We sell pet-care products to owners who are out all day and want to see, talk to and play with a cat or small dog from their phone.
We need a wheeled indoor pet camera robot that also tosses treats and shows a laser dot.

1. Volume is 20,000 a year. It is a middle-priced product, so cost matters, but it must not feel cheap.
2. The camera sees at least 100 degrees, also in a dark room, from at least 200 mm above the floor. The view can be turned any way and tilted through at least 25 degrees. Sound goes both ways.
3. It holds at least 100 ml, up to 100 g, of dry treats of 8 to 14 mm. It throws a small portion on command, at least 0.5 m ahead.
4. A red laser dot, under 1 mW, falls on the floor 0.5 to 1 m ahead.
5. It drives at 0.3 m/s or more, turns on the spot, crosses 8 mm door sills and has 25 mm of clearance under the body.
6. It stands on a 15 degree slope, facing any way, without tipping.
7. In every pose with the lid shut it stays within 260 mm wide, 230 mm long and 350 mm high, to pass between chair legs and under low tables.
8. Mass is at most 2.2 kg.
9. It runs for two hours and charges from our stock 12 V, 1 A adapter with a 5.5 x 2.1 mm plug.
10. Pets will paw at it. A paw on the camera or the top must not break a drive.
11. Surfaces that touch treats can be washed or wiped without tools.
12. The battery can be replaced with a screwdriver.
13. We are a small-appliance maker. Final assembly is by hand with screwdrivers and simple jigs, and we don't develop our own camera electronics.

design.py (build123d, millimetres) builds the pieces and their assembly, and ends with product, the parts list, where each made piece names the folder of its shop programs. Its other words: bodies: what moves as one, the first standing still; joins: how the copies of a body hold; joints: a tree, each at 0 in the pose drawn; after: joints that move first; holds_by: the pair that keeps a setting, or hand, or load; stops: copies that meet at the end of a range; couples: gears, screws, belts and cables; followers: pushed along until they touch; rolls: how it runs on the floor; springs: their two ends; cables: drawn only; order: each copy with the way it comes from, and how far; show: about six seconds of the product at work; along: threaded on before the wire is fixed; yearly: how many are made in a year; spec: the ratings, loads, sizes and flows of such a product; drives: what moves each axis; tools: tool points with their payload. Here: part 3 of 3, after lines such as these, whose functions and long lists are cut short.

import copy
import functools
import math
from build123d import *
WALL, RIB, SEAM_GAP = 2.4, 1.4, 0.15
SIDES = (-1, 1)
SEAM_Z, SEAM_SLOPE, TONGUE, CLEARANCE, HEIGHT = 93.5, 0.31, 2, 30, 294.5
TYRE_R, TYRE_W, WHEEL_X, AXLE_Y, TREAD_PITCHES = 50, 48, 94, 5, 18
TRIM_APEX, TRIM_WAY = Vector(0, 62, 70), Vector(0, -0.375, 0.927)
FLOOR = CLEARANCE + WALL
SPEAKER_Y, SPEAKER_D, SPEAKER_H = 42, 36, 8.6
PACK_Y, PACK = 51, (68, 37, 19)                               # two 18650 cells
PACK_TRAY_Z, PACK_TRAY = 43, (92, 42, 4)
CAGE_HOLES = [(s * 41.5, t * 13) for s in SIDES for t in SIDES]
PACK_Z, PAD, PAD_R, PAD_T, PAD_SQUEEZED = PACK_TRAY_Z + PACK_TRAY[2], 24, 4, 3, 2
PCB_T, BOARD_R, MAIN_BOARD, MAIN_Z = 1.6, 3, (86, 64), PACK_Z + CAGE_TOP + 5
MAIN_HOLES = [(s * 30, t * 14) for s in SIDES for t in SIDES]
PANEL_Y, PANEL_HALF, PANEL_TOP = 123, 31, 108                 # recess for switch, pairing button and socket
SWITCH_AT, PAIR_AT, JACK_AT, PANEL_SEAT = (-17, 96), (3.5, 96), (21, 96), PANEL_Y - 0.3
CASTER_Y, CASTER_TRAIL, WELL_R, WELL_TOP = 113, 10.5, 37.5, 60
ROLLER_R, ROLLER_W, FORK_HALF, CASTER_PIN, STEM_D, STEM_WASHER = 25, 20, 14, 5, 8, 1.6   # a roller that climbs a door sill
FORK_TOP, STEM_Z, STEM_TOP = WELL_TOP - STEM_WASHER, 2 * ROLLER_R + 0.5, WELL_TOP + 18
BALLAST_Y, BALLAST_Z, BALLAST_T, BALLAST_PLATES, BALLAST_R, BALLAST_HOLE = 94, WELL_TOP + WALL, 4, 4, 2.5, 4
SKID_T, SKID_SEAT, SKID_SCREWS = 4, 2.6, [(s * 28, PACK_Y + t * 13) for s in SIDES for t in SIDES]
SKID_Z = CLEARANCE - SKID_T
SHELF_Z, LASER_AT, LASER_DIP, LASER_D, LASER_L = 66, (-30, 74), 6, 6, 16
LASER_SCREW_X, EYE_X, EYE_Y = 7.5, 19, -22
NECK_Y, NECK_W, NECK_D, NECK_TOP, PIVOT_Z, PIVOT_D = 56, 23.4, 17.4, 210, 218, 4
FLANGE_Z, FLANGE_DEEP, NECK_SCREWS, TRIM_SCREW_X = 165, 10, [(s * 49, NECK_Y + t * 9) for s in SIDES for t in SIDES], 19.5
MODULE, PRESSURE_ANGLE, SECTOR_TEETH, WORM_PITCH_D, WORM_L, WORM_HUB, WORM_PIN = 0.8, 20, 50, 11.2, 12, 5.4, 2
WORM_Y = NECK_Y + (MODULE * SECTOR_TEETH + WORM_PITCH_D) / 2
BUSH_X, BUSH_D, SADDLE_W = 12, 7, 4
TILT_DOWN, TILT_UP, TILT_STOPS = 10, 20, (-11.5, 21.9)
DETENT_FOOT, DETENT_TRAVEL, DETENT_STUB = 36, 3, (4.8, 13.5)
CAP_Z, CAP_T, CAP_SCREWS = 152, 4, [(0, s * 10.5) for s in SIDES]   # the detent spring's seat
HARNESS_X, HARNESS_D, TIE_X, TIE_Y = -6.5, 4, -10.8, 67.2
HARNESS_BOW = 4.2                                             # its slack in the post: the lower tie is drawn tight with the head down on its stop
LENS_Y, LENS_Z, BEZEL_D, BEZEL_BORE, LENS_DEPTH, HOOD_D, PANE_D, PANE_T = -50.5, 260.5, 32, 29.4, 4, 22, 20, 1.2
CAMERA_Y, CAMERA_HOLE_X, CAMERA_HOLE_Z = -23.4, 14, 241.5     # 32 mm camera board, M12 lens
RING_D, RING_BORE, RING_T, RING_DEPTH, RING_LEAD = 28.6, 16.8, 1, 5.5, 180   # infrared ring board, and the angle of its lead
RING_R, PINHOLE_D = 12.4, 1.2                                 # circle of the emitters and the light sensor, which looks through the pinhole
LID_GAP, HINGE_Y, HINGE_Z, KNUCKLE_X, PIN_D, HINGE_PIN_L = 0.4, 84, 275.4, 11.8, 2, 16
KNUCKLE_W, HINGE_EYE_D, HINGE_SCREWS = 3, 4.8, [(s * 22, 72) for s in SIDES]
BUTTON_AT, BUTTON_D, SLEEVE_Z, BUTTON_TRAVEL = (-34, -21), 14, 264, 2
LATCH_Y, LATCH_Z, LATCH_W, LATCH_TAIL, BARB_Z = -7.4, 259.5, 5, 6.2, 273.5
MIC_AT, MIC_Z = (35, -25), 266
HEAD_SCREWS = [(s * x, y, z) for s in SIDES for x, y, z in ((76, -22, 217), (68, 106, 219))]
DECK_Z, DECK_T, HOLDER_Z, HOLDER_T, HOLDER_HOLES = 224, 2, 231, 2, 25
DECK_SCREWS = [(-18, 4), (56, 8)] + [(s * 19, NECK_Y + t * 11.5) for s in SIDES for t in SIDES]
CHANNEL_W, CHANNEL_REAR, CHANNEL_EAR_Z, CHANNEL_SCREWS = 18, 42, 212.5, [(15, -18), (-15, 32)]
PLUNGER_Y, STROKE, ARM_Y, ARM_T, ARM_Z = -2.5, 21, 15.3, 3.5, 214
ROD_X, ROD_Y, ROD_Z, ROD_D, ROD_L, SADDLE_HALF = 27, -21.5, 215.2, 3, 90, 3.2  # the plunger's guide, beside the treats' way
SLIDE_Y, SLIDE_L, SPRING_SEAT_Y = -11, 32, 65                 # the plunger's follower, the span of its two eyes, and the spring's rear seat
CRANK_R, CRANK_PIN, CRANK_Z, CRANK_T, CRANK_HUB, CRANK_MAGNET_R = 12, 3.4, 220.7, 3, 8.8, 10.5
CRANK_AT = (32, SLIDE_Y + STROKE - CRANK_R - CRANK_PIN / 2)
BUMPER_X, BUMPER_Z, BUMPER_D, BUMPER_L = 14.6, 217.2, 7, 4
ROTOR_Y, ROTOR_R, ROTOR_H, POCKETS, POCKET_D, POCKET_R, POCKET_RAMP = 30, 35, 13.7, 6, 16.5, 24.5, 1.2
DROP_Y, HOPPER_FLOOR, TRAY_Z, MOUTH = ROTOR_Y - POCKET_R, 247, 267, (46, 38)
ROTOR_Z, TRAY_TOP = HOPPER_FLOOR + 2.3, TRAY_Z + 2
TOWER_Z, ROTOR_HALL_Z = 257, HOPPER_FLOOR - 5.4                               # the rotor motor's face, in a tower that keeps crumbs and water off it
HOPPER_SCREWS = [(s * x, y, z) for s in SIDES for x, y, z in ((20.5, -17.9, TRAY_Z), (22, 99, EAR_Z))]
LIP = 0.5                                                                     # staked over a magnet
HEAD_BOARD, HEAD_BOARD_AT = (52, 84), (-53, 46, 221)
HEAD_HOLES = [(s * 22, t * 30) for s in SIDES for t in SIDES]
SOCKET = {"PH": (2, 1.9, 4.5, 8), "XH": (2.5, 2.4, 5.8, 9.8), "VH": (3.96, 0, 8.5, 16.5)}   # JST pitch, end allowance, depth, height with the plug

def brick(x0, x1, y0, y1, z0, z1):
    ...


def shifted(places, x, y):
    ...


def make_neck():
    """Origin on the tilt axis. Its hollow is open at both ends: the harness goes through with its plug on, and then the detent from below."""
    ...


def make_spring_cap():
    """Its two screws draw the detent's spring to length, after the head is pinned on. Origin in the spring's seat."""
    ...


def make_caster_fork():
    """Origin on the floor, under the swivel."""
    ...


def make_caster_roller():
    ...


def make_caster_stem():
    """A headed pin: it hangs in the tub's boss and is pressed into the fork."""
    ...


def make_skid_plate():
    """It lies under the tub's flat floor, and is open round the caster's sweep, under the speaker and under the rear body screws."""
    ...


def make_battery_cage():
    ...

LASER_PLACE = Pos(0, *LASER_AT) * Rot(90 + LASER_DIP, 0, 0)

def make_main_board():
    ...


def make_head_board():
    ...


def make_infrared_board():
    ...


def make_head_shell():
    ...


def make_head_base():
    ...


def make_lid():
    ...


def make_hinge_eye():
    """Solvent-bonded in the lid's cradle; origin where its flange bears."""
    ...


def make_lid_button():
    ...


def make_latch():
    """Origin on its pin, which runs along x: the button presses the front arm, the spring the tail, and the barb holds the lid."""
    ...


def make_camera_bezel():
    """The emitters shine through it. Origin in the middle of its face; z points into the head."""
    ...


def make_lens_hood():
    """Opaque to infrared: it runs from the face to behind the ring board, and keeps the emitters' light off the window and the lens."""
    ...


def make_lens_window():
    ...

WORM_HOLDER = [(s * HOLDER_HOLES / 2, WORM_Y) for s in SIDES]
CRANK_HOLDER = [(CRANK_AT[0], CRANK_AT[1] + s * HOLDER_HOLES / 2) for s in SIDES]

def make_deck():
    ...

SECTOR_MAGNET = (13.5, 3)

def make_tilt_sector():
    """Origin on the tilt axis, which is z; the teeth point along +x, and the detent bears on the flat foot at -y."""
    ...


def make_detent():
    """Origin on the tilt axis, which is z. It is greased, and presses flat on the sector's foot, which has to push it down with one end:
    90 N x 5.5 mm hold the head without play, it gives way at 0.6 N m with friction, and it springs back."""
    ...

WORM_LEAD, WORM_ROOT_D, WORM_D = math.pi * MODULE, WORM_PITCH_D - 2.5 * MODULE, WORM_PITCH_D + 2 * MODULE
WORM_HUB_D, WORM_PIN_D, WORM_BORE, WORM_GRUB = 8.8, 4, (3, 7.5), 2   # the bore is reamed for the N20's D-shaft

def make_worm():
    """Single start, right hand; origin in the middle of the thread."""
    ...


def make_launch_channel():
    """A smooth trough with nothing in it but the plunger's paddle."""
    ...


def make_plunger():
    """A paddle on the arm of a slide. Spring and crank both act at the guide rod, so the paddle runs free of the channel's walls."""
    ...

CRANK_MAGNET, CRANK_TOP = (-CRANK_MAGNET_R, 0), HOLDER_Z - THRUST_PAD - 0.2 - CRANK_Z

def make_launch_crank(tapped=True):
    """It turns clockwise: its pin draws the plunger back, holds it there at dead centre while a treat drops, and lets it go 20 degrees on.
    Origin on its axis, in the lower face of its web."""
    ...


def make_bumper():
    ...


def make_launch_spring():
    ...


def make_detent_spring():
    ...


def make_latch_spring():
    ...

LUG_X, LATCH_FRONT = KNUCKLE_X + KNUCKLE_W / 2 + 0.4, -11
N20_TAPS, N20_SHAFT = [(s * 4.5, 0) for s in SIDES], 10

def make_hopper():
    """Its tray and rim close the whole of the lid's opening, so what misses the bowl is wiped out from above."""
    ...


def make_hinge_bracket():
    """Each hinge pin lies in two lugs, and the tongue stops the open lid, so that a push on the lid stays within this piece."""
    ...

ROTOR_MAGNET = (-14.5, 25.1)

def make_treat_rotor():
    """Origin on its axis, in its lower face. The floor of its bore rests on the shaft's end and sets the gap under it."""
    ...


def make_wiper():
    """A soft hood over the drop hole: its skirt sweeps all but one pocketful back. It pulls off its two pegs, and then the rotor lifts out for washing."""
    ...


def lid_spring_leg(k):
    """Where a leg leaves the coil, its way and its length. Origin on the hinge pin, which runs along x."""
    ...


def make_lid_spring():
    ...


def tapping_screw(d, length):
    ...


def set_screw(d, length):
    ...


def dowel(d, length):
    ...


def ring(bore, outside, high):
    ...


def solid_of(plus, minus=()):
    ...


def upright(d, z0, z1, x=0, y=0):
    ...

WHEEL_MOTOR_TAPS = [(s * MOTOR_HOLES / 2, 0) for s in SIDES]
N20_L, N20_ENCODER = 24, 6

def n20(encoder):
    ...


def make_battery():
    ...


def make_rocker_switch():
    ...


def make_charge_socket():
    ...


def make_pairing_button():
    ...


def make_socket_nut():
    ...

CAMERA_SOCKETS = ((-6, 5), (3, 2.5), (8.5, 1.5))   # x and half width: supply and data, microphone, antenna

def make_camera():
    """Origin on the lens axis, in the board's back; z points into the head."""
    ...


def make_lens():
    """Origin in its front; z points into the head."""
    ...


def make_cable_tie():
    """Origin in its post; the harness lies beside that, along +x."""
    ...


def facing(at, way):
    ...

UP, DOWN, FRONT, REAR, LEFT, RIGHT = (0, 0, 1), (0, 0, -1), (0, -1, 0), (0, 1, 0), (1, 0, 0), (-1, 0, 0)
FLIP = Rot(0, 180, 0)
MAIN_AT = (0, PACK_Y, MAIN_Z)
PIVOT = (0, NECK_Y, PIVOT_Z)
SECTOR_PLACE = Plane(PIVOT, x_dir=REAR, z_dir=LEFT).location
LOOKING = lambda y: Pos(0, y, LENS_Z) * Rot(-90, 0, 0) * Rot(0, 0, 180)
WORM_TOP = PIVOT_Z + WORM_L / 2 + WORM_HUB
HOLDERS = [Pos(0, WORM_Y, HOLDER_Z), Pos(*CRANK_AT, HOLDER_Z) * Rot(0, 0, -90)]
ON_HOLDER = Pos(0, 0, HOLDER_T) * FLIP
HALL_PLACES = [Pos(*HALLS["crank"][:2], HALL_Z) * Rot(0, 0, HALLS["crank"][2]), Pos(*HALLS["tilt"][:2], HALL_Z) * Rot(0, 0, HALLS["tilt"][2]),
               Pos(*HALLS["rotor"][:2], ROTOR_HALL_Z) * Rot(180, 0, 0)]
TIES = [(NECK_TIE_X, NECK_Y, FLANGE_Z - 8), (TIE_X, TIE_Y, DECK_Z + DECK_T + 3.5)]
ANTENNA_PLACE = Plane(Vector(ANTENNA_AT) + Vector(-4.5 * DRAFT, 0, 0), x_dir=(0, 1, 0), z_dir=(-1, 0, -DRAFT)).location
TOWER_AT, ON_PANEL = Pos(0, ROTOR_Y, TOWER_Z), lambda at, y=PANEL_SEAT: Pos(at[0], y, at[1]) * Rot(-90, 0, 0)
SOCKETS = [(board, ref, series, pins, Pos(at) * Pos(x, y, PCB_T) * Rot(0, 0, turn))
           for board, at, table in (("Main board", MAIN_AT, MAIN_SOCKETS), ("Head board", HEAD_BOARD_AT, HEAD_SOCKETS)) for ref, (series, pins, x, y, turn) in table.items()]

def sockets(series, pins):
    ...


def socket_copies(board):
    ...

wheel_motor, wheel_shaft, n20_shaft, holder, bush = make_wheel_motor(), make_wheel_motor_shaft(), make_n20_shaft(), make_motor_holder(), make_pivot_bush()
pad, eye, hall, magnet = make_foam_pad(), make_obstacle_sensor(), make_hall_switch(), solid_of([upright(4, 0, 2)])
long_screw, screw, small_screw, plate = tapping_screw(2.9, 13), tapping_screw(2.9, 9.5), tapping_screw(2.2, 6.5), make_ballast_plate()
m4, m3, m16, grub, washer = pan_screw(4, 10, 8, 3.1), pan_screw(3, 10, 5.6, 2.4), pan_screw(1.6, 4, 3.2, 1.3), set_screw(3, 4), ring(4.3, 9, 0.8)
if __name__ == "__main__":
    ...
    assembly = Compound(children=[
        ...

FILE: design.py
        Location() * make_skid_plate(),  # Skid plate-1
        *[Pos(x, y, SKID_Z + SKID_SEAT) * FLIP * screw for x, y in SKID_SCREWS],  # Skid screw
        Pos(0, PACK_Y, PACK_Z) * make_battery(),  # Battery-1
        Pos(0, PACK_Y, PACK_Z) * make_battery_cage(),  # Battery cage-1
        *[Pos(x, y, PACK_Z + 2) * long_screw for x, y in shifted(CAGE_HOLES, 0, PACK_Y)],  # Cage screw
        Pos(MAIN_AT) * make_main_board(),  # Main board-1
        *[Pos(MAIN_AT) * Pos(x, y, PCB_T) * small_screw for x, y in MAIN_HOLES],  # Main board screw
        ON_PANEL(SWITCH_AT) * make_rocker_switch(),  # Main switch-1
        ON_PANEL(PAIR_AT) * make_pairing_button(),  # Pairing button-1
        ON_PANEL(JACK_AT) * make_charge_socket(),  # Charge socket-1
        *[ON_PANEL(at, PANEL_Y - WALL - 0.23) * Rot(180, 0, 0) * make_socket_nut() for at in (PAIR_AT, JACK_AT)],  # Panel nut
        Pos(0, CASTER_Y, 0) * make_caster_fork(),  # Caster fork-1
        Pos(0, CASTER_Y, STEM_Z) * make_caster_stem(),  # Caster stem-1
        Pos(0, CASTER_Y, FORK_TOP) * ring(8.4, 16, STEM_WASHER),  # Caster washer-1
        facing((0, CASTER_Y + CASTER_TRAIL, ROLLER_R), LEFT) * make_caster_roller(),  # Caster roller-1
        facing((-FORK_HALF, CASTER_Y + CASTER_TRAIL, ROLLER_R), LEFT) * dowel(CASTER_PIN, 2 * FORK_HALF),  # Caster axle-1
        Pos(PIVOT) * make_neck(),  # Neck-1
        *[Pos(x, y, FLANGE_Z - WALL) * FLIP * screw for x, y in NECK_SCREWS + [(s * TRIM_SCREW_X, NECK_Y) for s in SIDES]],  # Neck screw
        Pos(0, NECK_Y, CAP_Z) * make_detent_spring(),  # Detent spring-1
        Pos(0, NECK_Y, CAP_Z) * make_spring_cap(),  # Spring cap-1
        *[Pos(x, NECK_Y + y, CAP_Z - CAP_T) * FLIP * tapping_screw(2.9, 16) for x, y in CAP_SCREWS],  # Cap screw
        SECTOR_PLACE * make_detent(),  # Detent-1
        *[Pos(at) * make_cable_tie() for at in TIES],  # Cable tie
        SECTOR_PLACE * make_tilt_sector(),  # Tilt sector-1
        facing((-18, NECK_Y, PIVOT_Z), LEFT) * dowel(PIVOT_D, 36),  # Pivot pin-1
        *[facing((s * BUSH_X, NECK_Y, PIVOT_Z), (s, 0, 0)) * bush for s in SIDES],  # Pivot bush
        Location() * make_head_base(),  # Head base-1
        Location() * make_head_shell(),  # Head shell-1
        *[Pos(x, y, z - WALL) * FLIP * screw for x, y, z in HEAD_SCREWS],  # Head screw
        Location() * make_deck(),  # Deck-1
        *[Pos(x, y, DECK_Z + DECK_T) * screw for x, y in DECK_SCREWS],  # Deck screw
        Pos(0, WORM_Y, PIVOT_Z) * make_worm(),  # Worm-1
        facing((0, WORM_Y + 4, WORM_TOP - WORM_GRUB), REAR) * set_screw(2, 3),  # Worm set screw-1
        *[place * holder for place in HOLDERS],  # Motor holder
        *[Pos(x, y, HOLDER_Z + HOLDER_T) * small_screw for x, y in WORM_HOLDER + CRANK_HOLDER],  # Holder screw
        *[place * Pos(x, y) * FLIP * m16 for place in HOLDERS for x, y in N20_TAPS],  # Head motor screw
        HOLDERS[0] * ON_HOLDER * n20(encoder=True),  # Tilt gearmotor-1
        HOLDERS[0] * ON_HOLDER * n20_shaft,  # Tilt gearmotor shaft-1
        HOLDERS[1] * ON_HOLDER * n20(encoder=False),  # Launch gearmotor-1
        HOLDERS[1] * ON_HOLDER * n20_shaft,  # Launch gearmotor shaft-1
        Pos(*CRANK_AT, CRANK_Z) * make_launch_crank(),  # Launch crank-1
        facing((CRANK_AT[0] + 4, CRANK_AT[1], CRANK_Z + CRANK_TOP - WORM_GRUB), LEFT) * set_screw(2, 3),  # Crank set screw-1
        Location() * make_launch_channel(),  # Launch channel-1
        *[Pos(x, y, CHANNEL_EAR_Z + 2) * small_screw for x, y in CHANNEL_SCREWS],  # Channel screw
        Location() * make_plunger(),  # Plunger-1

        facing((ROD_X, ROD_Y, ROD_Z), REAR) * dowel(ROD_D, ROD_L),  # Guide rod-1
        facing((ROD_X, SLIDE_Y + SLIDE_L, ROD_Z), REAR) * make_launch_spring(),  # Launch spring-1
        facing((BUMPER_X, ARM_Y, BUMPER_Z), FRONT) * make_bumper(),  # Bumper-1
        Location() * make_hopper(),  # Hopper-1
        *[Pos(x, y, z) * FLIP * screw for x, y, z in HOPPER_SCREWS],  # Hopper screw
        TOWER_AT * n20(encoder=True),  # Rotor gearmotor-1
        TOWER_AT * n20_shaft,  # Rotor gearmotor shaft-1
        *[TOWER_AT * Pos(x, y, 2) * m16 for x, y in N20_TAPS],  # Rotor motor screw
        Pos(0, ROTOR_Y, ROTOR_Z) * make_treat_rotor(),  # Treat rotor-1
        Location() * make_wiper(),  # Wiper-1
        Pos(*CRANK_AT, CRANK_Z + CRANK_T - 2) * Pos(CRANK_MAGNET) * magnet,  # Magnet-1
        SECTOR_PLACE * Pos(*SECTOR_MAGNET, -LIP) * magnet,  # Magnet-2
        Pos(0, ROTOR_Y, ROTOR_Z) * Pos(*ROTOR_MAGNET, 2 * LIP) * magnet,  # Magnet-3
        *[place * hall for place in HALL_PLACES],  # Home switch
        *[place * Pos(0, 0, 1.2) * small_screw for place in HALL_PLACES],  # Home switch screw
        Location() * make_lid(),  # Lid-1
        Location() * make_hinge_bracket(),  # Hinge bracket-1
        *[Pos(x, y, TRAY_Z) * FLIP * screw for x, y in HINGE_SCREWS],  # Hinge screw
        *[facing((s * (LUG_X + 3), HINGE_Y, HINGE_Z), (-s, 0, 0)) * dowel(PIN_D, HINGE_PIN_L) for s in SIDES],  # Hinge pin
        *[facing((s * (KNUCKLE_X - KNUCKLE_W / 2 - 0.05), HINGE_Y, HINGE_Z), (s, 0, 0)) * make_hinge_eye() for s in SIDES],  # Hinge eye
        Pos(0, HINGE_Y, HINGE_Z) * make_lid_spring(),  # Lid spring-1
        Location() * make_lid_button(),  # Lid button-1
        Pos(BUTTON_AT[0], LATCH_Y, LATCH_Z) * make_latch(),  # Latch-1
        facing((BUTTON_AT[0] - 6, LATCH_Y, LATCH_Z), LEFT) * dowel(PIN_D, 12),  # Latch pin-1
        Pos(BUTTON_AT[0], LATCH_Y + LATCH_TAIL, LATCH_Z + 1) * make_latch_spring(),  # Latch spring-1
        LOOKING(CAMERA_Y) * make_camera(),  # Camera module-1
        *[facing((s * CAMERA_HOLE_X, CAMERA_Y - 1.6, CAMERA_HOLE_Z), FRONT) * small_screw for s in SIDES],  # Camera screw
        LOOKING(LENS_Y + LENS_DEPTH) * make_lens(),  # Lens-1
        LOOKING(LENS_Y) * make_camera_bezel(),  # Camera bezel-1
        LOOKING(LENS_Y) * make_lens_hood(),  # Lens hood-1
        LOOKING(LENS_Y) * make_lens_window(),  # Lens window-1
        LOOKING(LENS_Y + RING_DEPTH + RING_T) * FLIP * make_infrared_board(),  # Infrared board-1
        Pos(*MIC_AT, MIC_Z) * solid_of([upright(6, -2.7, 0)]),  # Microphone-1
        ANTENNA_PLACE * solid_of([brick(-11, 11, -3.5, 3.5, 0, 0.4)]),  # Antenna-1
        Pos(HEAD_BOARD_AT) * make_head_board(),  # Head board-1
        *[Pos(HEAD_BOARD_AT) * Pos(x, y, PCB_T) * small_screw for x, y in HEAD_HOLES],  # Head board screw
        *sockets("VH", 2),  # Socket VH2
        *sockets("VH", 3),  # Socket VH3
        *sockets("XH", 2),  # Socket XH2
        *sockets("PH", 2),  # Socket PH2
        *sockets("PH", 3),  # Socket PH3
        *sockets("PH", 4),  # Socket PH4
        *sockets("PH", 5),  # Socket PH5
        *sockets("PH", 6),  # Socket PH6
        *sockets("PH", 7),  # Socket PH7
        *sockets("PH", 8),  # Socket PH8
    ])


# ---------------------------------------------------------------- product
def made(name, material, finish, **more):
    return {name: {"folder": name.lower().replace(" ", "_"), "material": material, "finish": finish, **more}}


def bought(what, *names, **more):
    return {name: {"bought": what, **more} for name in names}


def unit(what, name, grams, finish, **more):
    """A gearmotor: its case and its output shaft."""
    return {**bought(what, name, grams=grams, finish=finish, material="steel", **more), **bought(what, name + " shaft", grams=1, finish="steel", material="steel")}


def taps(d, pitch, places, depth):
    return [{"male": False, "d": d, "pitch": pitch, "from": [x, y, 0], "to": [x, y, -depth]} for x, y in places]


def copies(name, *numbers):
    return [f"{name}-{k}" for k in (range(1, numbers[0] + 1) if len(numbers) == 1 else numbers)]


def put(names, way=None, travel=20, **more):
    return {"put": [names] if isinstance(names, str) else list(names), **({"from": list(way), "travel": travel} if way else {}), **more}


def group(name, way, travel, *steps):
    return [{"group": name, "steps": list(steps)}, put("@" + name, way, travel)]


def lead(d, colour, body, *stops):
    """A cable through (point, way) stops; a stop that starts with a name lies on that body."""
    return {"d": d, "finish": colour + " plastic", "through": [[stop[0] if len(stop) == 3 else body, list(stop[-2]), list(stop[-1])] for stop in stops]}


def twin(d, across, body, *stops):
    """A red and a black core side by side."""
    beside = lambda stop, s: (*stop[:-2], tuple(Vector(stop[-2]) + Vector(across) * s * (d / 2 + 0.05)), stop[-1])
    return [lead(d, colour, body, *(beside(stop, s) for stop in stops)) for s, colour in zip(SIDES, ("red", "black"))]


def flanked(body, *stops):
    """An encoder's sheath with the motor's red and black core on its two sides, running level to a plug that lies along y."""
    aside = lambda way: Vector(way).cross(Vector(UP)).normalized() if way != DOWN else Vector(FRONT)
    return [lead(d, colour, body, *((tuple(Vector(at) + aside(way) * 1.6 * s), way) for at, way in stops)) for s, d, colour in ((-1, 1, "red"), (0, 2, "grey"), (1, 1, "black"))]


def plug(board, ref, rise=0, way=DOWN, along=0):
    series, place = next((series, place) for on, name, series, _, place in SOCKETS if (on, name) == (board + " board", ref))
    return tuple((place * Pos(along, 0, SOCKET[series][3] + rise)).position), way


def lid_spring_tip(k):
    start, way, length = lid_spring_leg(k)
    return list(Vector(0, HINGE_Y, HINGE_Z) + start + way * length)


PINK, BLACK, WHITE = "#f2c9d4 plastic", "#141414 plastic", "#e8e6df plastic"
WHEELS = (("right", 1, RIGHT), ("left", 2, LEFT))
LID_OPEN, LATCH_SWING, SOCKET_Z = 90, 9, CAMERA_HOLE_Z + 7

product = {
    "name": "Wheeled pet camera robot with treat tosser and laser",
    "yearly": 20000,
    "pieces": {
        **made("Tub", "ABS", PINK), **made("Body shell", "ABS", PINK), **made("Chest trim", "ABS", BLACK), **made("Belly window", "PC", "#454344 plastic"),
        **made("Head shell", "ABS", PINK), **made("Head base", "ABS", BLACK), **made("Lid", "ABS", PINK), **made("Lid button", "ABS", PINK),
        **made("Camera bezel", "PC", BLACK), **made("Lens hood", "ABS", BLACK), **made("Lens window", "acrylic", "clear"), **made("Neck", "PC-ABS", BLACK),
        **made("Tyre", "rubber NR", "#1b222b rubber"), **made("Tyre insert", "foam", "#505050 foam"), **made("Rim", "ABS", "#c4c2c0 paint"),
        **made("Hub", "aluminium 6061-T6", "aluminium"), **made("Bearing carrier", "PBT-GF30", BLACK), **made("Motor clamp", "ABS", BLACK),
        **made("Caster fork", "PA6-GF30", BLACK), **made("Caster roller", "TPU", "#3a3a3a plastic"), **made("Caster stem", "cold-heading steel C10C", "zinc steel"),
        **made("Ballast plate", "mild steel S235", "zinc steel"), **made("Skid plate", "PA6-GF30", BLACK), **made("Battery tray", "ABS V0", BLACK), **made("Battery cage", "ABS V0", BLACK), **made("Foam pad", "foam", "#303030 foam"),
        **made("Laser shelf", "ABS", BLACK), **made("Laser clamp", "ABS", BLACK),
        **made("Main board", "FR4", "green"), **made("Head board", "FR4", "green"), **made("Infrared board", "FR4", "black"),
        **made("Deck", "ABS", BLACK), **made("Motor holder", "PA6-GF30", BLACK), **made("Pivot bush", "acetal (POM)", WHITE),
        **made("Detent", "PA6", WHITE), **made("Detent spring", "spring steel", "steel"), **made("Spring cap", "PA6-GF30", BLACK),
        **made("Hinge eye", "ABS", PINK), **made("Hinge bracket", "PA6-GF30", BLACK),
        **made("Tilt sector", "acetal (POM)", WHITE, set=True), **made("Worm", "brass C360", "brass"),
        **made("Launch channel", "PP", "#202020 plastic"), **made("Plunger", "acetal (POM)", "#202020 plastic"), **made("Launch crank", "zinc", "zinc"),
        **made("Bumper", "rubber NBR", "#606060 rubber"), **made("Launch spring", "stainless steel 304", "stainless steel"),
        **made("Hopper", "PP", WHITE), **made("Treat rotor", "acetal (POM)", WHITE, set=True), **made("Wiper", "silicone", "#b8b8b8 rubber"),
        **made("Latch", "acetal (POM)", WHITE), **made("Latch spring", "stainless steel 304", "stainless steel"),
        **made("Lid spring", "stainless spring steel 301", "stainless steel", flexible=True),
        **unit("25GA-310 DC gear motor 7.4 V 100:1, 90 rpm, 1.3 A stall, with magnetic encoder and suppression capacitors", "Wheel gearmotor", 80, "steel",
               threads=taps(3, 0.5, WHEEL_MOTOR_TAPS, 6)),
        **unit("N20 DC gear motor 7.4 V 150:1, 150 rpm, 0.13 N m and 0.7 A at stall, with magnetic encoder and suppression capacitor", "Tilt gearmotor", 12, "steel",
               threads=taps(1.6, 0.35, N20_TAPS, 2.8)),
        **unit("N20 DC gear motor 7.4 V 380:1, 57 rpm, 0.35 N m and 0.7 A at stall, with suppression capacitor", "Launch gearmotor", 10, "steel",
               threads=taps(1.6, 0.35, N20_TAPS, 2.8)),
        **unit("N20 DC gear motor 7.4 V 380:1, 57 rpm, 0.35 N m and 0.7 A at stall, with magnetic encoder and suppression capacitor", "Rotor gearmotor", 12, "steel",
               threads=taps(1.6, 0.35, N20_TAPS, 2.8)),
        **bought("BEARING 6802", "Wheel bearing outer ring", "Wheel bearing inner ring"),
        **bought("lithium-ion battery pack 7.4 V 2.6 Ah, two 18650 cells, with protection board and thermistor", "Battery", grams=102, finish="#2b62b8 plastic"),
        **bought("speaker 36 mm 8 ohm 1 W", "Speaker", grams=16, finish="steel"),
        **bought("laser module 6 mm 650 nm 3 V, under 1 mW", "Laser", grams=3, finish="brass"),
        **bought("infrared obstacle sensor module 3.3 V", "Obstacle sensor", grams=2, finish="#1c4f9c plastic"),
        **bought("Hall-effect home switch module 3.3 V, 3 mT", "Home switch", grams=1, finish="#1f6b35 plastic"),
        **bought("720p Wi-Fi camera module 5 V 1.5 W with infrared filter switch and M12 holder", "Camera module", grams=14, finish="#1f6b35 plastic",
                 threads=[{"male": False, "d": 12, "pitch": 0.5, "from": [0, 0, -12.6], "to": [0, 0, -4]}]),
        **bought("M12 x 0.5 lens, 120 degrees", "Lens", grams=5, finish="#1d3358 plastic", threads=[{"male": True, "d": 12, "pitch": 0.5, "from": [0, 0, 4], "to": [0, 0, 16.5]}]),
        **bought("electret microphone 6 mm", "Microphone", grams=0.3, finish="aluminium"),
        **bought("self-adhesive 2.4 GHz antenna", "Antenna", grams=0.5, finish=BLACK),
        **bought("SWITCH rocker", "Main switch"), **bought("JACK 5.5x2.1", "Charge socket"), **bought("ISO4035 M8x1", "Panel nut"),
        **bought("push button M8 with red and green lamp, momentary", "Pairing button", grams=4, finish="steel",
                 threads=[{"male": True, "d": 8, "pitch": 1, "from": [0, 0, 0], "to": [0, 0, -8]}]),
        **bought(f"ground stainless shaft {ROD_D} x {ROD_L}", "Guide rod", material="stainless steel 304", finish="stainless steel"),
        **{f"Socket {series}{pins}": {"bought": f"JST {series} {pins}-way keyed socket with its plug", "grams": round(0.15 * pins + 0.2, 1), "finish": WHITE}
           for _, _, series, pins, _ in SOCKETS},
        **bought("MAGNET 4x2", "Magnet"), **bought("NYLON M8", "Caster washer"), **bought("ISO7089 M4", "Wheel washer"),
        **{name: {"bought": f"knurled pin {size}, with 2.5 mm of straight knurl at its outer end", "material": "steel", "finish": "zinc steel"}
           for name, size in (("Caster axle", "5 x 28"), ("Hinge pin", "2 x 16"), ("Latch pin", "2 x 12"))},
        **bought("ISO2338 4x36", "Pivot pin"), **bought("cable tie 2.5 x 100", "Cable tie", grams=0.1, finish=WHITE, material="PA6", flexible=True),
        # Fluid thread lock would crack the ABS, so the machine screws and set screws have a nylon patch, which their codes leave out
        **bought("ISO7045 M4x10", "Wheel screw", finish="blackened steel"), **bought("ISO7045 M3x10", "Wheel motor screw"), **bought("ISO7045 M1.6x4", "Head motor screw", "Rotor motor screw"),
        **bought("ISO4026 M3x4", "Hub set screw"), **bought("ISO4026 M2x3", "Worm set screw", "Crank set screw"),
        **bought("TAPPING 3.5x25", "Ballast screw"), **bought("TAPPING 2.9x16", "Cap screw"), **bought("TAPPING 2.9x13", "Shelf screw", "Cage screw"),
        **bought("TAPPING 2.9x9.5", "Skid screw", "Body screw", "Clamp screw", "Neck screw", "Head screw", "Deck screw", "Hopper screw", "Hinge screw"),
        **bought("TAPPING 2.2x6.5", "Laser screw", "Obstacle sensor screw", "Main board screw", "Head board screw", "Home switch screw", "Camera screw",
                 "Holder screw", "Channel screw"),
    },
    "bodies": {
        "frame": ["Tub-1"],
        **{f"{side} wheel": [f"{name}-{k}" for name in ("Rim", "Tyre", "Tyre insert", "Hub", "Hub set screw", "Wheel washer", "Wheel screw", "Wheel gearmotor shaft", "Wheel bearing inner ring")]
           for side, k, _ in WHEELS},
        "caster": ["Caster fork-1", "Caster stem-1", "Caster washer-1", "Caster axle-1"],
        "roller": ["Caster roller-1"],
        "sector": ["Tilt sector-1", "Magnet-2", "Pivot pin-1"], "detent": ["Detent-1"],
        "head": ["Cable tie-2", *(name + "-1" for name in ("Head base", "Head shell", "Deck", "Tilt gearmotor", "Launch gearmotor", "Launch channel", "Launch spring", "Bumper", "Hopper",
                                            "Guide rod", "Rotor gearmotor", "Wiper", "Hinge bracket", "Lid spring", "Latch pin", "Latch spring", "Camera module", "Lens",
                                            "Camera bezel", "Lens hood", "Lens window", "Infrared board", "Microphone", "Antenna", "Head board")),
                 *(one for name, count in (("Pivot bush", 2), ("Hinge pin", 2), ("Head screw", 4), ("Deck screw", 6), ("Motor holder", 2), ("Holder screw", 4), ("Head motor screw", 4),
                                            ("Channel screw", 2), ("Hopper screw", 4), ("Rotor motor screw", 2), ("Hinge screw", 2), ("Home switch", 3), ("Home switch screw", 3),
                                            ("Camera screw", 2), ("Head board screw", 4)) for one in copies(name, count)),
                 *socket_copies("Head board")],
        "worm": ["Worm-1", "Worm set screw-1", "Tilt gearmotor shaft-1"],
        "crank": ["Launch crank-1", "Crank set screw-1", "Launch gearmotor shaft-1", "Magnet-1"],
        "plunger": ["Plunger-1"],
        "rotor": ["Treat rotor-1", "Rotor gearmotor shaft-1", "Magnet-3"],
        "lid": ["Lid-1", *copies("Hinge eye", 2)], "button": ["Lid button-1"], "latch": ["Latch-1"],
    },
    "joins": [
        *(join for _, k, _ in WHEELS for join in ([f"Tyre-{k}", f"Rim-{k}", "glue"], [f"Wheel bearing outer ring-{k}", f"Bearing carrier-{k}", "glue"],
                                                   [f"Wheel bearing inner ring-{k}", f"Hub-{k}", "press"])),
        ["Belly window-1", "Tub-1", "glue"], ["Main switch-1", "Tub-1", "snap"], ["Foam pad-1", "Battery tray-1", "glue"], ["Foam pad-2", "Battery-1", "glue"],
        ["Caster stem-1", "Caster fork-1", "press"], ["Caster axle-1", "Caster fork-1", "press"],
        ["Pivot pin-1", "Tilt sector-1", "press"], ["Cable tie-1", "Neck-1", "tie"], ["Cable tie-2", "Deck-1", "tie"],
        ["Hinge eye-1", "Lid-1", "glue"], ["Hinge eye-2", "Lid-1", "glue"], ["Hinge pin-1", "Hinge bracket-1", "press"], ["Hinge pin-2", "Hinge bracket-1", "press"],
        ["Latch pin-1", "Hopper-1", "press"],
        # Wiper and rotor are push fits that pull off for washing; the rotor is driven by the shaft's flat
        ["Wiper-1", "Hopper-1", "press"], ["Treat rotor-1", "Rotor gearmotor shaft-1", "press"], ["Bumper-1", "Deck-1", "glue"],
        ["Magnet-1", "Launch crank-1", "glue"], ["Tilt sector-1", "Magnet-2", "stake"], ["Treat rotor-1", "Magnet-3", "stake"],
        # The bezel lies on a ring of adhesive tape and is prised out to reach the lens, whose thread is locked by a dab after focusing
        ["Camera bezel-1", "Head shell-1", "glue"], ["Lens hood-1", "Camera bezel-1", "glue"], ["Lens window-1", "Lens hood-1", "glue"], ["Infrared board-1", "Camera bezel-1", "glue"],
        ["Microphone-1", "Head shell-1", "glue"], ["Lens-1", "Camera module-1", "glue"], ["Laser-1", "Laser clamp-1", "clamp"], ["Antenna-1", "Head shell-1", "glue"],
        # Each socket is drawn with its plug, which is crimped to the lead and pulls out
        *([one, board + "-1", "solder"] for board in ("Main board", "Head board") for one in socket_copies(board)),
    ],
    "joints": [
        *({"name": f"{side} wheel", "type": "hinge", "on": "frame", "moves": f"{side} wheel", "at": [way[0] * WHEEL_X, AXLE_Y, TYRE_R], "axis": LEFT} for side, _, way in WHEELS),
        {"name": "caster swivel", "type": "hinge", "on": "frame", "moves": "caster", "at": [0, CASTER_Y, WELL_TOP], "axis": UP},
        {"name": "caster roller", "type": "hinge", "on": "caster", "moves": "roller", "at": [0, CASTER_Y + CASTER_TRAIL, ROLLER_R], "axis": LEFT},
        {"name": "neck overload", "type": "hinge", "on": "frame", "moves": "sector", "at": PIVOT, "axis": RIGHT, "range": list(TILT_STOPS), "holds_by": ["Detent-1", "Tilt sector-1"]},
        {"name": "detent", "type": "slide", "on": "frame", "moves": "detent", "at": [0, NECK_Y, PIVOT_Z - DETENT_FOOT], "axis": DOWN, "range": [0, DETENT_TRAVEL]},
        {"name": "head tilt", "type": "hinge", "on": "sector", "moves": "head", "at": PIVOT, "axis": RIGHT, "range": [-TILT_DOWN, TILT_UP]},
        {"name": "tilt worm", "type": "hinge", "on": "head", "moves": "worm", "at": [0, WORM_Y, PIVOT_Z], "axis": UP},
        {"name": "treat rotor", "type": "hinge", "on": "head", "moves": "rotor", "at": [0, ROTOR_Y, ROTOR_Z], "axis": UP},
        {"name": "launch crank", "type": "hinge", "on": "head", "moves": "crank", "at": [*CRANK_AT, CRANK_Z], "axis": DOWN},
        {"name": "plunger", "type": "slide", "on": "head", "moves": "plunger", "at": [ROD_X, SLIDE_Y, ROD_Z], "axis": REAR, "range": [0, STROKE + 1]},
        {"name": "lid button", "type": "slide", "on": "head", "moves": "button", "at": [*BUTTON_AT, SLEEVE_Z], "axis": DOWN, "range": [0, BUTTON_TRAVEL]},
        {"name": "latch", "type": "hinge", "on": "head", "moves": "latch", "at": [BUTTON_AT[0], LATCH_Y, LATCH_Z], "axis": LEFT, "range": [0, LATCH_SWING]},
        {"name": "lid", "type": "hinge", "on": "head", "moves": "lid", "at": [0, HINGE_Y, HINGE_Z], "axis": RIGHT, "range": [0, LID_OPEN],
         "after": {"lid button": BUTTON_TRAVEL}, "holds_by": ["Latch-1", "Lid-1"]},
    ],
    "stops": [*({"joint": "neck overload", "at": at, "between": ["Head base-1", "Neck-1"]} for at in TILT_STOPS),
              {"joint": "detent", "at": DETENT_TRAVEL, "between": ["Detent-1", "Spring cap-1"]},
              {"joint": "plunger", "at": 0, "between": ["Plunger-1", "Bumper-1"]}, {"joint": "plunger", "at": STROKE + 1, "between": ["Plunger-1", "Launch channel-1"]},
              {"joint": "lid button", "at": 0, "between": ["Lid button-1", "Head shell-1"]}, {"joint": "lid button", "at": BUTTON_TRAVEL, "between": ["Lid button-1", "Hopper-1"]},
              {"joint": "lid", "at": 0, "between": ["Lid-1", "Hopper-1"]}, {"joint": "lid", "at": LID_OPEN, "between": ["Lid-1", "Hinge bracket-1"]}],
    "couples": [{"follows": "tilt worm", "drive": "head tilt", "ratio": -SECTOR_TEETH, "between": ["Worm-1", "Tilt sector-1"]}],
    "followers": [{"joint": "plunger", "between": ["Plunger-1", "Launch crank-1"], "toward": -1}, {"joint": "latch", "between": ["Latch-1", "Lid button-1"], "toward": -1},
                  {"joint": "detent", "between": ["Detent-1", "Tilt sector-1"], "toward": -1}],
    "springs": [{"copy": "Launch spring-1", "from": ["head", [ROD_X, SPRING_SEAT_Y, ROD_Z]], "to": ["plunger", [ROD_X, SLIDE_Y + SLIDE_L, ROD_Z]]},
                {"copy": "Latch spring-1", "from": ["head", [BUTTON_AT[0], LATCH_Y + LATCH_TAIL, TRAY_Z]], "to": ["latch", [BUTTON_AT[0], LATCH_Y + LATCH_TAIL, LATCH_Z + 1]]},
                {"copy": "Detent spring-1", "from": ["frame", [0, NECK_Y, CAP_Z]], "to": ["detent", [0, NECK_Y, PIVOT_Z - DETENT_FOOT]]},
                {"copy": "Lid spring-1", "from": ["head", lid_spring_tip(1)], "to": ["lid", lid_spring_tip(0)]}],
    "rolls": {"along": FRONT, "wheels": [["right wheel", "Tyre-1"], ["left wheel", "Tyre-2"], ["caster roller", "Caster roller-1"]]},
    # Each peak is what the bridge's current limit lets the motor give. The weight rights the robot with 0.79 N m, and the two wheels together give 0.6.
    # The controller ramps them to 0.12 g, lets them coast to a stop, reverses with 0.15 N m and 25 rpm at most, and drives back under the body when the
    # accelerometer shows the caster lifting. The rotor backs off and tries again at a stall; the crank waits 0.6 s at dead centre for the treat to settle.
    "drives": [*({"joint": f"{side} wheel", "by": [f"Wheel gearmotor-{k}", f"Wheel gearmotor shaft-{k}"], "rated": 0.15, "peak": 0.3, "speed": 420} for side, k, _ in WHEELS),
               {"joint": "head tilt", "by": ["Tilt gearmotor-1", "Tilt gearmotor shaft-1"], "rated": 0.4, "peak": 0.6, "speed": 14},
               {"joint": "treat rotor", "by": ["Rotor gearmotor-1", "Rotor gearmotor shaft-1"], "rated": 0.08, "peak": 0.11, "speed": 60},
               {"joint": "launch crank", "by": ["Launch gearmotor-1", "Launch gearmotor shaft-1"], "rated": 0.1, "peak": 0.25, "speed": 240}],
    "tools": [{"on": "Hopper-1", "at": [0, ROTOR_Y, TRAY_TOP], "payload_kg": 0.1}],
    # Rails. Charge: 12 V 1 A adapter, by the rear socket to main J3 and the two-cell charger (LTC4002, 0.8 A). Pack: 7.4 V, 4 A at most, from main J1
    # through the fuse and the main switch (J2), which cuts every drive. 5 V 2 A: a step-down converter on each board. 3.3 V: a regulator on each board.
    # Main board: J4, J5 wheel motors (DRV8833, held to 0.8 A each by its shunts) and their encoders; J7 speaker (PAM8302); J8 laser (switched MOSFET);
    # J9, J10 obstacle sensors; J11 pairing button, its green status lamp, and its red charge lamp, which the adapter feeds with the main switch off too;
    # J6 neck harness (pack and ground twice each, serial pair, audio, enable). The accelerometer (ADXL343) is on the board.
    # Head board: J1 neck harness; J2 camera module (the only 7-way plug), which takes microphone and antenna; J4 tilt motor with encoder (DRV8833, held to 0.29 A);
    # J3 rotor motor with encoder (0.24 A) and J5 launch motor (0.51 A) on a second DRV8833; J6, J7, J8 home switches of tilt, rotor and crank;
    # J9 infrared ring and its light sensor (the only 4-way plug, with one way empty), by which the controller switches ring and filter.
    # The four leads from the head's top to J2, J3, J7 and J9 lie in service loops over the board, so the top is plugged up while it is held 100 mm clear.
    "cables": [
        *twin(1.8, REAR, "frame", ((-PACK[0] / 2, PACK_Y, PACK_Z + PACK[2] / 2), RIGHT), ((-43, PACK_Y, PACK_Z + PACK[2] / 2), RIGHT), ((-53, PACK_Y, 66.5), UP), ((-53, PACK_Y + 6, 92), (0, 0.4, 1)),
              ((-38, 71, 108), (1, 0.7, 0)), plug("Main", "J1")),
        *(lead(1.8, "red", "frame", ((SWITCH_AT[0] + s * 3.5, PANEL_SEAT - 17.1, SWITCH_AT[1]), FRONT), ((-14 + s * 3, 96, 103), (0.2, -0.5, 1)), ((-11 + s * 2.5, 86.5, 110), (0.2, -1, 0)),
               plug("Main", "J2", along=s * 2)) for s in SIDES),
        *twin(1.5, LEFT, "frame", ((JACK_AT[0], PANEL_SEAT - 13, JACK_AT[1]), FRONT), ((13, 90, 101), (-0.4, -1, 0.1)), plug("Main", "J3", 5), plug("Main", "J3")),
        lead(2.6, "grey", "frame", ((PAIR_AT[0], PANEL_SEAT - 16, PAIR_AT[1]), FRONT), ((1, 92, 110), (-0.2, -0.6, 1)), ((-14, 68, 117), (-1, -0.9, -0.2)), ((-33, 54, 101), (-0.6, -0.4, -1)),
             plug("Main", "J11")),
        *(core for s, ref in zip(SIDES, ("J4", "J5")) for core in twin(1.4, LEFT, "frame", ((s * 14.5, AXLE_Y - 2, TYRE_R + 12.5), UP), ((s * 14.5, AXLE_Y - 2, 92), UP),
                                                                       ((s * 24, 14, 107), (s * 0.8, 1, 0)), plug("Main", ref, 8, along=s * 3), plug("Main", ref, along=s * 3))),
        *(lead(2.4, "grey", "frame", ((s * 13.5, AXLE_Y + 3, TYRE_R + 12.5), UP), ((s * 13.5, AXLE_Y + 3, 90), UP), ((s * 21, 16.5, 101), (s * 0.8, 1, 0)),
               plug("Main", ref, 6, along=-s * 2), plug("Main", ref, along=-s * 2)) for s, ref in zip(SIDES, ("J4", "J5"))),
        *twin(0.9, LEFT, "frame", (tuple((LASER_PLACE * Pos(0, 0, -LASER_L / 2)).position), (0, 1, 0.1)), ((0, 14, 92), (0, 1, 0.3)), plug("Main", "J8")),
        *(lead(2, "black", "frame", ((s * EYE_X, EYE_Y + 6, SHELF_Z + 9.6), REAR), ((s * 20, 2, 81), (0, 1, 0.5)), ((s * 15, 17, 92), (-s * 0.3, 1, 0)), plug("Main", ref))
          for s, ref in zip(SIDES, ("J9", "J10"))),
        *twin(1, REAR, "frame", ((10, SPEAKER_Y, FLOOR + 6.2), LEFT), ((46, PACK_Y, PACK_TRAY_Z - 2.4), LEFT), ((54, PACK_Y, 49), UP), ((54, PACK_Y, 85), UP), ((46, PACK_Y, 93), RIGHT), plug("Main", "J7")),
        lead(HARNESS_D, "black", "frame", plug("Main", "J6", way=UP), ((38, 72, 106), (0.6, -1, 0.4)), ((40, 40, 114), (-0.6, -1, 0.1)), ((8, 32, 120), (-1, 0.5, 0.3)),
             ((HARNESS_X - 0.7, NECK_Y, 144), UP), ((HARNESS_X - 0.6, NECK_Y, 162), UP), ((HARNESS_X - 0.4, NECK_Y - HARNESS_BOW, 187), UP),
             ((HARNESS_X - 0.3, NECK_Y + 2, 207), (0, 0.4, 1)), ("head", (HARNESS_X, NECK_Y + 7, PIVOT_Z), (0, 0.45, 1)),
             ("head", (HARNESS_X, TIE_Y, 229), UP), ("head", (HARNESS_X, TIE_Y, 233), UP), ("head", (-19, 72, 245), (-1, 0.4, 0)), ("head", (-38, 78, 246), (-1, 0.33, 0)),
             ("head", *plug("Head", "J1"))),
        lead(3, "grey", "head", ((CAMERA_SOCKETS[0][0], CAMERA_Y + 2.8, SOCKET_Z), REAR), ((-16, -11.5, 247), RIGHT), ((-44, 12, 250), (-0.2, 1, 0)), ((-46, 54, 250), REAR),
             ((-57, 65, 250), RIGHT), ((-68, 54, 250), FRONT), ((-59, 19, 247), (0.5, -1, -0.3)), plug("Head", "J2")),
        *flanked("head", ((-6, ROTOR_Y, TOWER_Z - N20_L - 0.6), RIGHT), ((-34, 32, 243), (-1, 0.2, 0.6)), ((-48, 50, 254), (-0.1, 1, 0)), ((-49, 70, 254), REAR),
                 ((-58, 79, 254), RIGHT), ((-67, 70, 254), FRONT), ((-58, 46, 254), (1, -0.6, 0)), ((-42, 42, 249), (1, 0, -0.6)), plug("Head", "J3")),
        *twin(1, REAR, "head", ((-6, WORM_Y + 2.5, 257.6), RIGHT), ((-26, 74, 255), (-0.6, -0.7, -0.3)), plug("Head", "J4", 10, along=4), plug("Head", "J4", along=4)),
        lead(2, "grey", "head", ((-6, WORM_Y - 2, 257.6), RIGHT), ((-24, 69.5, 255), (-0.6, -0.7, -0.3)), plug("Head", "J4", 10, along=-2), plug("Head", "J4", along=-2)),
        *twin(1, REAR, "head", ((CRANK_AT[0] - 5, CRANK_AT[1] - 3, 255), (-1, -0.7, -0.3)), ((0, -11, 241), RIGHT), ((-27, 17, 239), (-0.4, 1, 0)), plug("Head", "J5")),
        lead(1.8, "black", "head", (tuple((HALL_PLACES[1] * Pos(6, 3.5, 0.6)).position), REAR), ((0, 99, 238), RIGHT), ((-45, 92, 246), (-1, -0.4, 0)), ((-68, 71, 240), (-0.7, -0.8, -0.2)), plug("Head", "J6")),
        lead(1.8, "black", "head", (tuple((HALL_PLACES[2] * Pos(-3, 0, 0.6)).position), RIGHT), ((-41, 46, 254), (-0.1, -1, 0.7)), ((-44, 4, 257), (-0.1, -1, 0)), ((-54, -5, 257), RIGHT),
             ((-63, 6, 257), (-0.1, 1, 0)), ((-70, 42, 245), (-0.3, 1, -0.4)), plug("Head", "J7")),
        lead(1.8, "black", "head", (tuple((HALL_PLACES[0] * Pos(6, 3.5, 0.6)).position), (-0.5, -0.87, 0.4)), ((28, -23, 239.5), RIGHT), ((0, -14.5, 236.5), (-1, 0.1, 0)),
             ((-40, 12, 243), (-1, 1, 0)), ((-66, 35, 240), (-1, 0.7, -0.1)), plug("Head", "J8")),
        lead(2, "red", "head", ((-RING_R, LENS_Y + RING_DEPTH + RING_T, LENS_Z), REAR), ((-13, -33, 253), (-0.3, 0.3, -1)), ((-27, -27, 242), (-1, 0.4, 0)), ((-51, 12, 245.5), (-0.1, 1, 0)),
             ((-52, 50, 245.5), REAR), ((-59, 57, 245.5), RIGHT), ((-66, 48, 245.5), (-0.1, -1, 0)), ((-72, 33, 240), (-0.3, -1, -0.7)), plug("Head", "J9")),
        lead(1.5, "black", "head", ((*MIC_AT, MIC_Z - 2.7), DOWN), ((27, -17, 251), (-1, 0.7, -0.5)), ((11, -12.5, SOCKET_Z), RIGHT), ((CAMERA_SOCKETS[1][0], CAMERA_Y + 2.8, SOCKET_Z), FRONT)),
        lead(1.1, "grey", "head", (tuple((ANTENNA_PLACE * Pos(0, 0, 0.4)).position), RIGHT), ((14, -15, SOCKET_Z - 1.5), RIGHT), ((CAMERA_SOCKETS[2][0], CAMERA_Y + 2.8, SOCKET_Z), FRONT)),
    ],
    "order": [
        put("Tub-1"),
        put("Belly window-1", UP, 40),
        *(put([f"Wheel gearmotor-{k}", f"Wheel gearmotor shaft-{k}"], path=[[-13 * way[0], 0, 0], [0, 0, 110]]) for _, k, way in WHEELS),
        *(step for _, k, way in WHEELS for step in (
            put(f"Bearing carrier-{k}", way, 30), put(copies("Wheel motor screw", 2 * k - 1, 2 * k), way, 30),
            *group(f"hub {k}", way, 30, put(f"Hub-{k}"), put([f"Wheel bearing outer ring-{k}", f"Wheel bearing inner ring-{k}"], (-way[0], 0, 0), 20)),
            put(f"Hub set screw-{k}", DOWN, 15))),
        put(copies("Motor clamp", 2), UP, 90), put(copies("Clamp screw", 2), UP),
        put("Laser shelf-1", UP, 90), put(copies("Shelf screw", 2), UP, 30), put("Laser-1", UP, 30), put("Laser clamp-1", UP, 30), put(copies("Laser screw", 2), UP),
        put(copies("Obstacle sensor", 2), UP, 30), put(copies("Obstacle sensor screw", 2), UP),
        put("Caster stem-1", UP, 90), put("Caster washer-1", DOWN, 30),
        *group("caster", DOWN, 65, put("Caster fork-1"), put("Caster roller-1", DOWN, 40), put("Caster axle-1", RIGHT, 35)),
        *(put(one, UP, 80) for one in copies("Ballast plate", BALLAST_PLATES)), put(copies("Ballast screw", 2), UP, 30),
        put("Pairing button-1", REAR, 30), put("Panel nut-1", FRONT, 14), put("Charge socket-1", REAR, 30), put("Panel nut-2", FRONT, 12), put("Main switch-1", REAR, 30),
        put("Speaker-1", UP, 100), put("Foam pad-1", UP, 100), put("Battery tray-1", UP, 100), put("Battery-1", UP, 100), put("Foam pad-2", UP, 80),
        put("Battery cage-1", UP, 100),
        *group("main board", UP, 70, put("Main board-1"), put(socket_copies("Main board"), UP, 10)), put(copies("Main board screw", 4), UP),
        put(copies("Cage screw", 4), UP, 50),
        # The head's frame is built on the neck with no spring in it; the detent goes in last, from below
        *group("upper body", UP, 80, put("Body shell-1"), put("Chest trim-1", tuple(TRIM_WAY), 60), put("Neck-1", DOWN, 150), put(copies("Neck screw", 6), DOWN),
               put("Head base-1", UP, 50), put(copies("Pivot bush", 2), UP),
               *group("sector", UP, 35, put("Tilt sector-1"), put("Magnet-2", LEFT, 10)), put("Pivot pin-1", LEFT, 40),
               put("Worm-1", UP, 18, lead=WORM_LEAD, at=[0, WORM_Y, PIVOT_Z]),
               put("Launch channel-1", path=[[0, 0, 40]]), put(copies("Channel screw", 2), UP),
               *group("plunger", UP, 30, put("Guide rod-1"), put("Plunger-1", FRONT, 45), put("Launch spring-1", REAR, 50)),
               *group("head board", UP, 30, put("Head board-1"), put(socket_copies("Head board"), UP, 10)), put(copies("Head board screw", 4), UP),
               *group("deck", UP, 30, put("Deck-1"), put("Bumper-1", REAR, 10),
                      *group("launch drive", UP, 20, put("Motor holder-2"), put(["Launch gearmotor-1", "Launch gearmotor shaft-1"], UP), put(copies("Head motor screw", 3, 4), DOWN, 10)),
                      put(copies("Holder screw", 3, 4), UP), *group("crank", DOWN, 15, put("Launch crank-1"), put("Magnet-1", UP, 10)), put("Crank set screw-1", LEFT, 10),
                      put(copies("Home switch", 1, 2), UP, 10), put(copies("Home switch screw", 1, 2), UP)),
               put(copies("Deck screw", 6), UP), put("Cable tie-2", in_place="tied"),
               *group("tilt drive", UP, 20, put("Motor holder-1"), put(["Tilt gearmotor-1", "Tilt gearmotor shaft-1"], UP), put(copies("Head motor screw", 1, 2), DOWN, 10)),
               put(copies("Holder screw", 1, 2), UP), put("Worm set screw-1", REAR, 10),
               put("Detent-1", DOWN, 70), put("Detent spring-1", DOWN, 40), put("Spring cap-1", DOWN, 20), put(copies("Cap screw", 2), DOWN),
               put("Cable tie-1", in_place="tied")),
        put(copies("Body screw", 4), DOWN, 70),

        *group("head top", UP, 90, put("Head shell-1"), put("Microphone-1", DOWN, 10), put("Antenna-1", RIGHT, 8), put("Lid button-1", DOWN, 25),
               *group("hopper", DOWN, 110, put("Hopper-1"),
                      put(["Rotor gearmotor-1", "Rotor gearmotor shaft-1"], DOWN, 25), put(copies("Rotor motor screw", 2), UP),
                      put("Home switch-3", DOWN, 10), put("Home switch screw-3", DOWN), put("Camera module-1", FRONT, 15), put(copies("Camera screw", 2), FRONT),
                      *group("rotor", UP, 45, put("Treat rotor-1"), put("Magnet-3", DOWN, 10)), put("Wiper-1", UP, 30),
                      *group("hinged lid", UP, 30, put("Hinge bracket-1"), put("Lid spring-1", UP, 25), *group("lid", UP, 30, put("Lid-1"), put(copies("Hinge eye", 2), DOWN, 10)),
                             *(put(f"Hinge pin-{k}", path=[[s * (HINGE_PIN_L + 0.2), 0, 0], [0, 0, -20]]) for k, s in enumerate(SIDES, 1))),
                      put(copies("Hinge screw", 2), DOWN), put("Latch spring-1", DOWN, 10),
                      put("Latch-1", DOWN, 25, turn={"at": [BUTTON_AT[0], LATCH_Y, LATCH_Z], "axis": LEFT, "angle": LATCH_SWING}), put("Latch pin-1", RIGHT, 15)),
               put(copies("Hopper screw", 4), DOWN), put("Lens-1", FRONT, 25),
               *group("bezel", FRONT, 15, put("Camera bezel-1"), put("Infrared board-1", REAR, 10), put("Lens hood-1", FRONT, 10), put("Lens window-1", FRONT, 5))),
        put(copies("Head screw", 4), DOWN, 45),
        put("Skid plate-1", DOWN, 40), put(copies("Skid screw", 4), DOWN),
        *(step for side, k, way in WHEELS for step in (*group(f"{side} wheel", way, 40, put(f"Rim-{k}"), put(f"Tyre insert-{k}", (-way[0], 0, 0), 55),
                                                              put(f"Tyre-{k}", (-way[0], 0, 0), 55)),
                                                       put(f"Wheel washer-{k}", way, 20), put(f"Wheel screw-{k}", way, 25))),
    ],
    "show": [{"move": {"roll": 250}, "seconds": 1.5}, {"move": {"head tilt": -TILT_DOWN}, "light": True, "seconds": 0.7}, {"move": {"head tilt": TILT_UP}, "seconds": 1.2},
             {"move": {"launch crank": 180}, "seconds": 0.8}, {"move": {"treat rotor": 60}, "seconds": 1}, {"move": {"launch crank": 360}, "seconds": 0.8},
             {"move": {"head tilt": 0, "roll": 100}, "seconds": 1},
             {"move": {"lid button": BUTTON_TRAVEL}, "seconds": 0.3}, {"move": {"lid": LID_OPEN}, "seconds": 0.7}],
    "spec": {"grams": 1970, "size": [2 * WHEEL_X + TYRE_W, None, HEIGHT], "volts": 7.4, "watts": 6, "run_hours": 2},
}
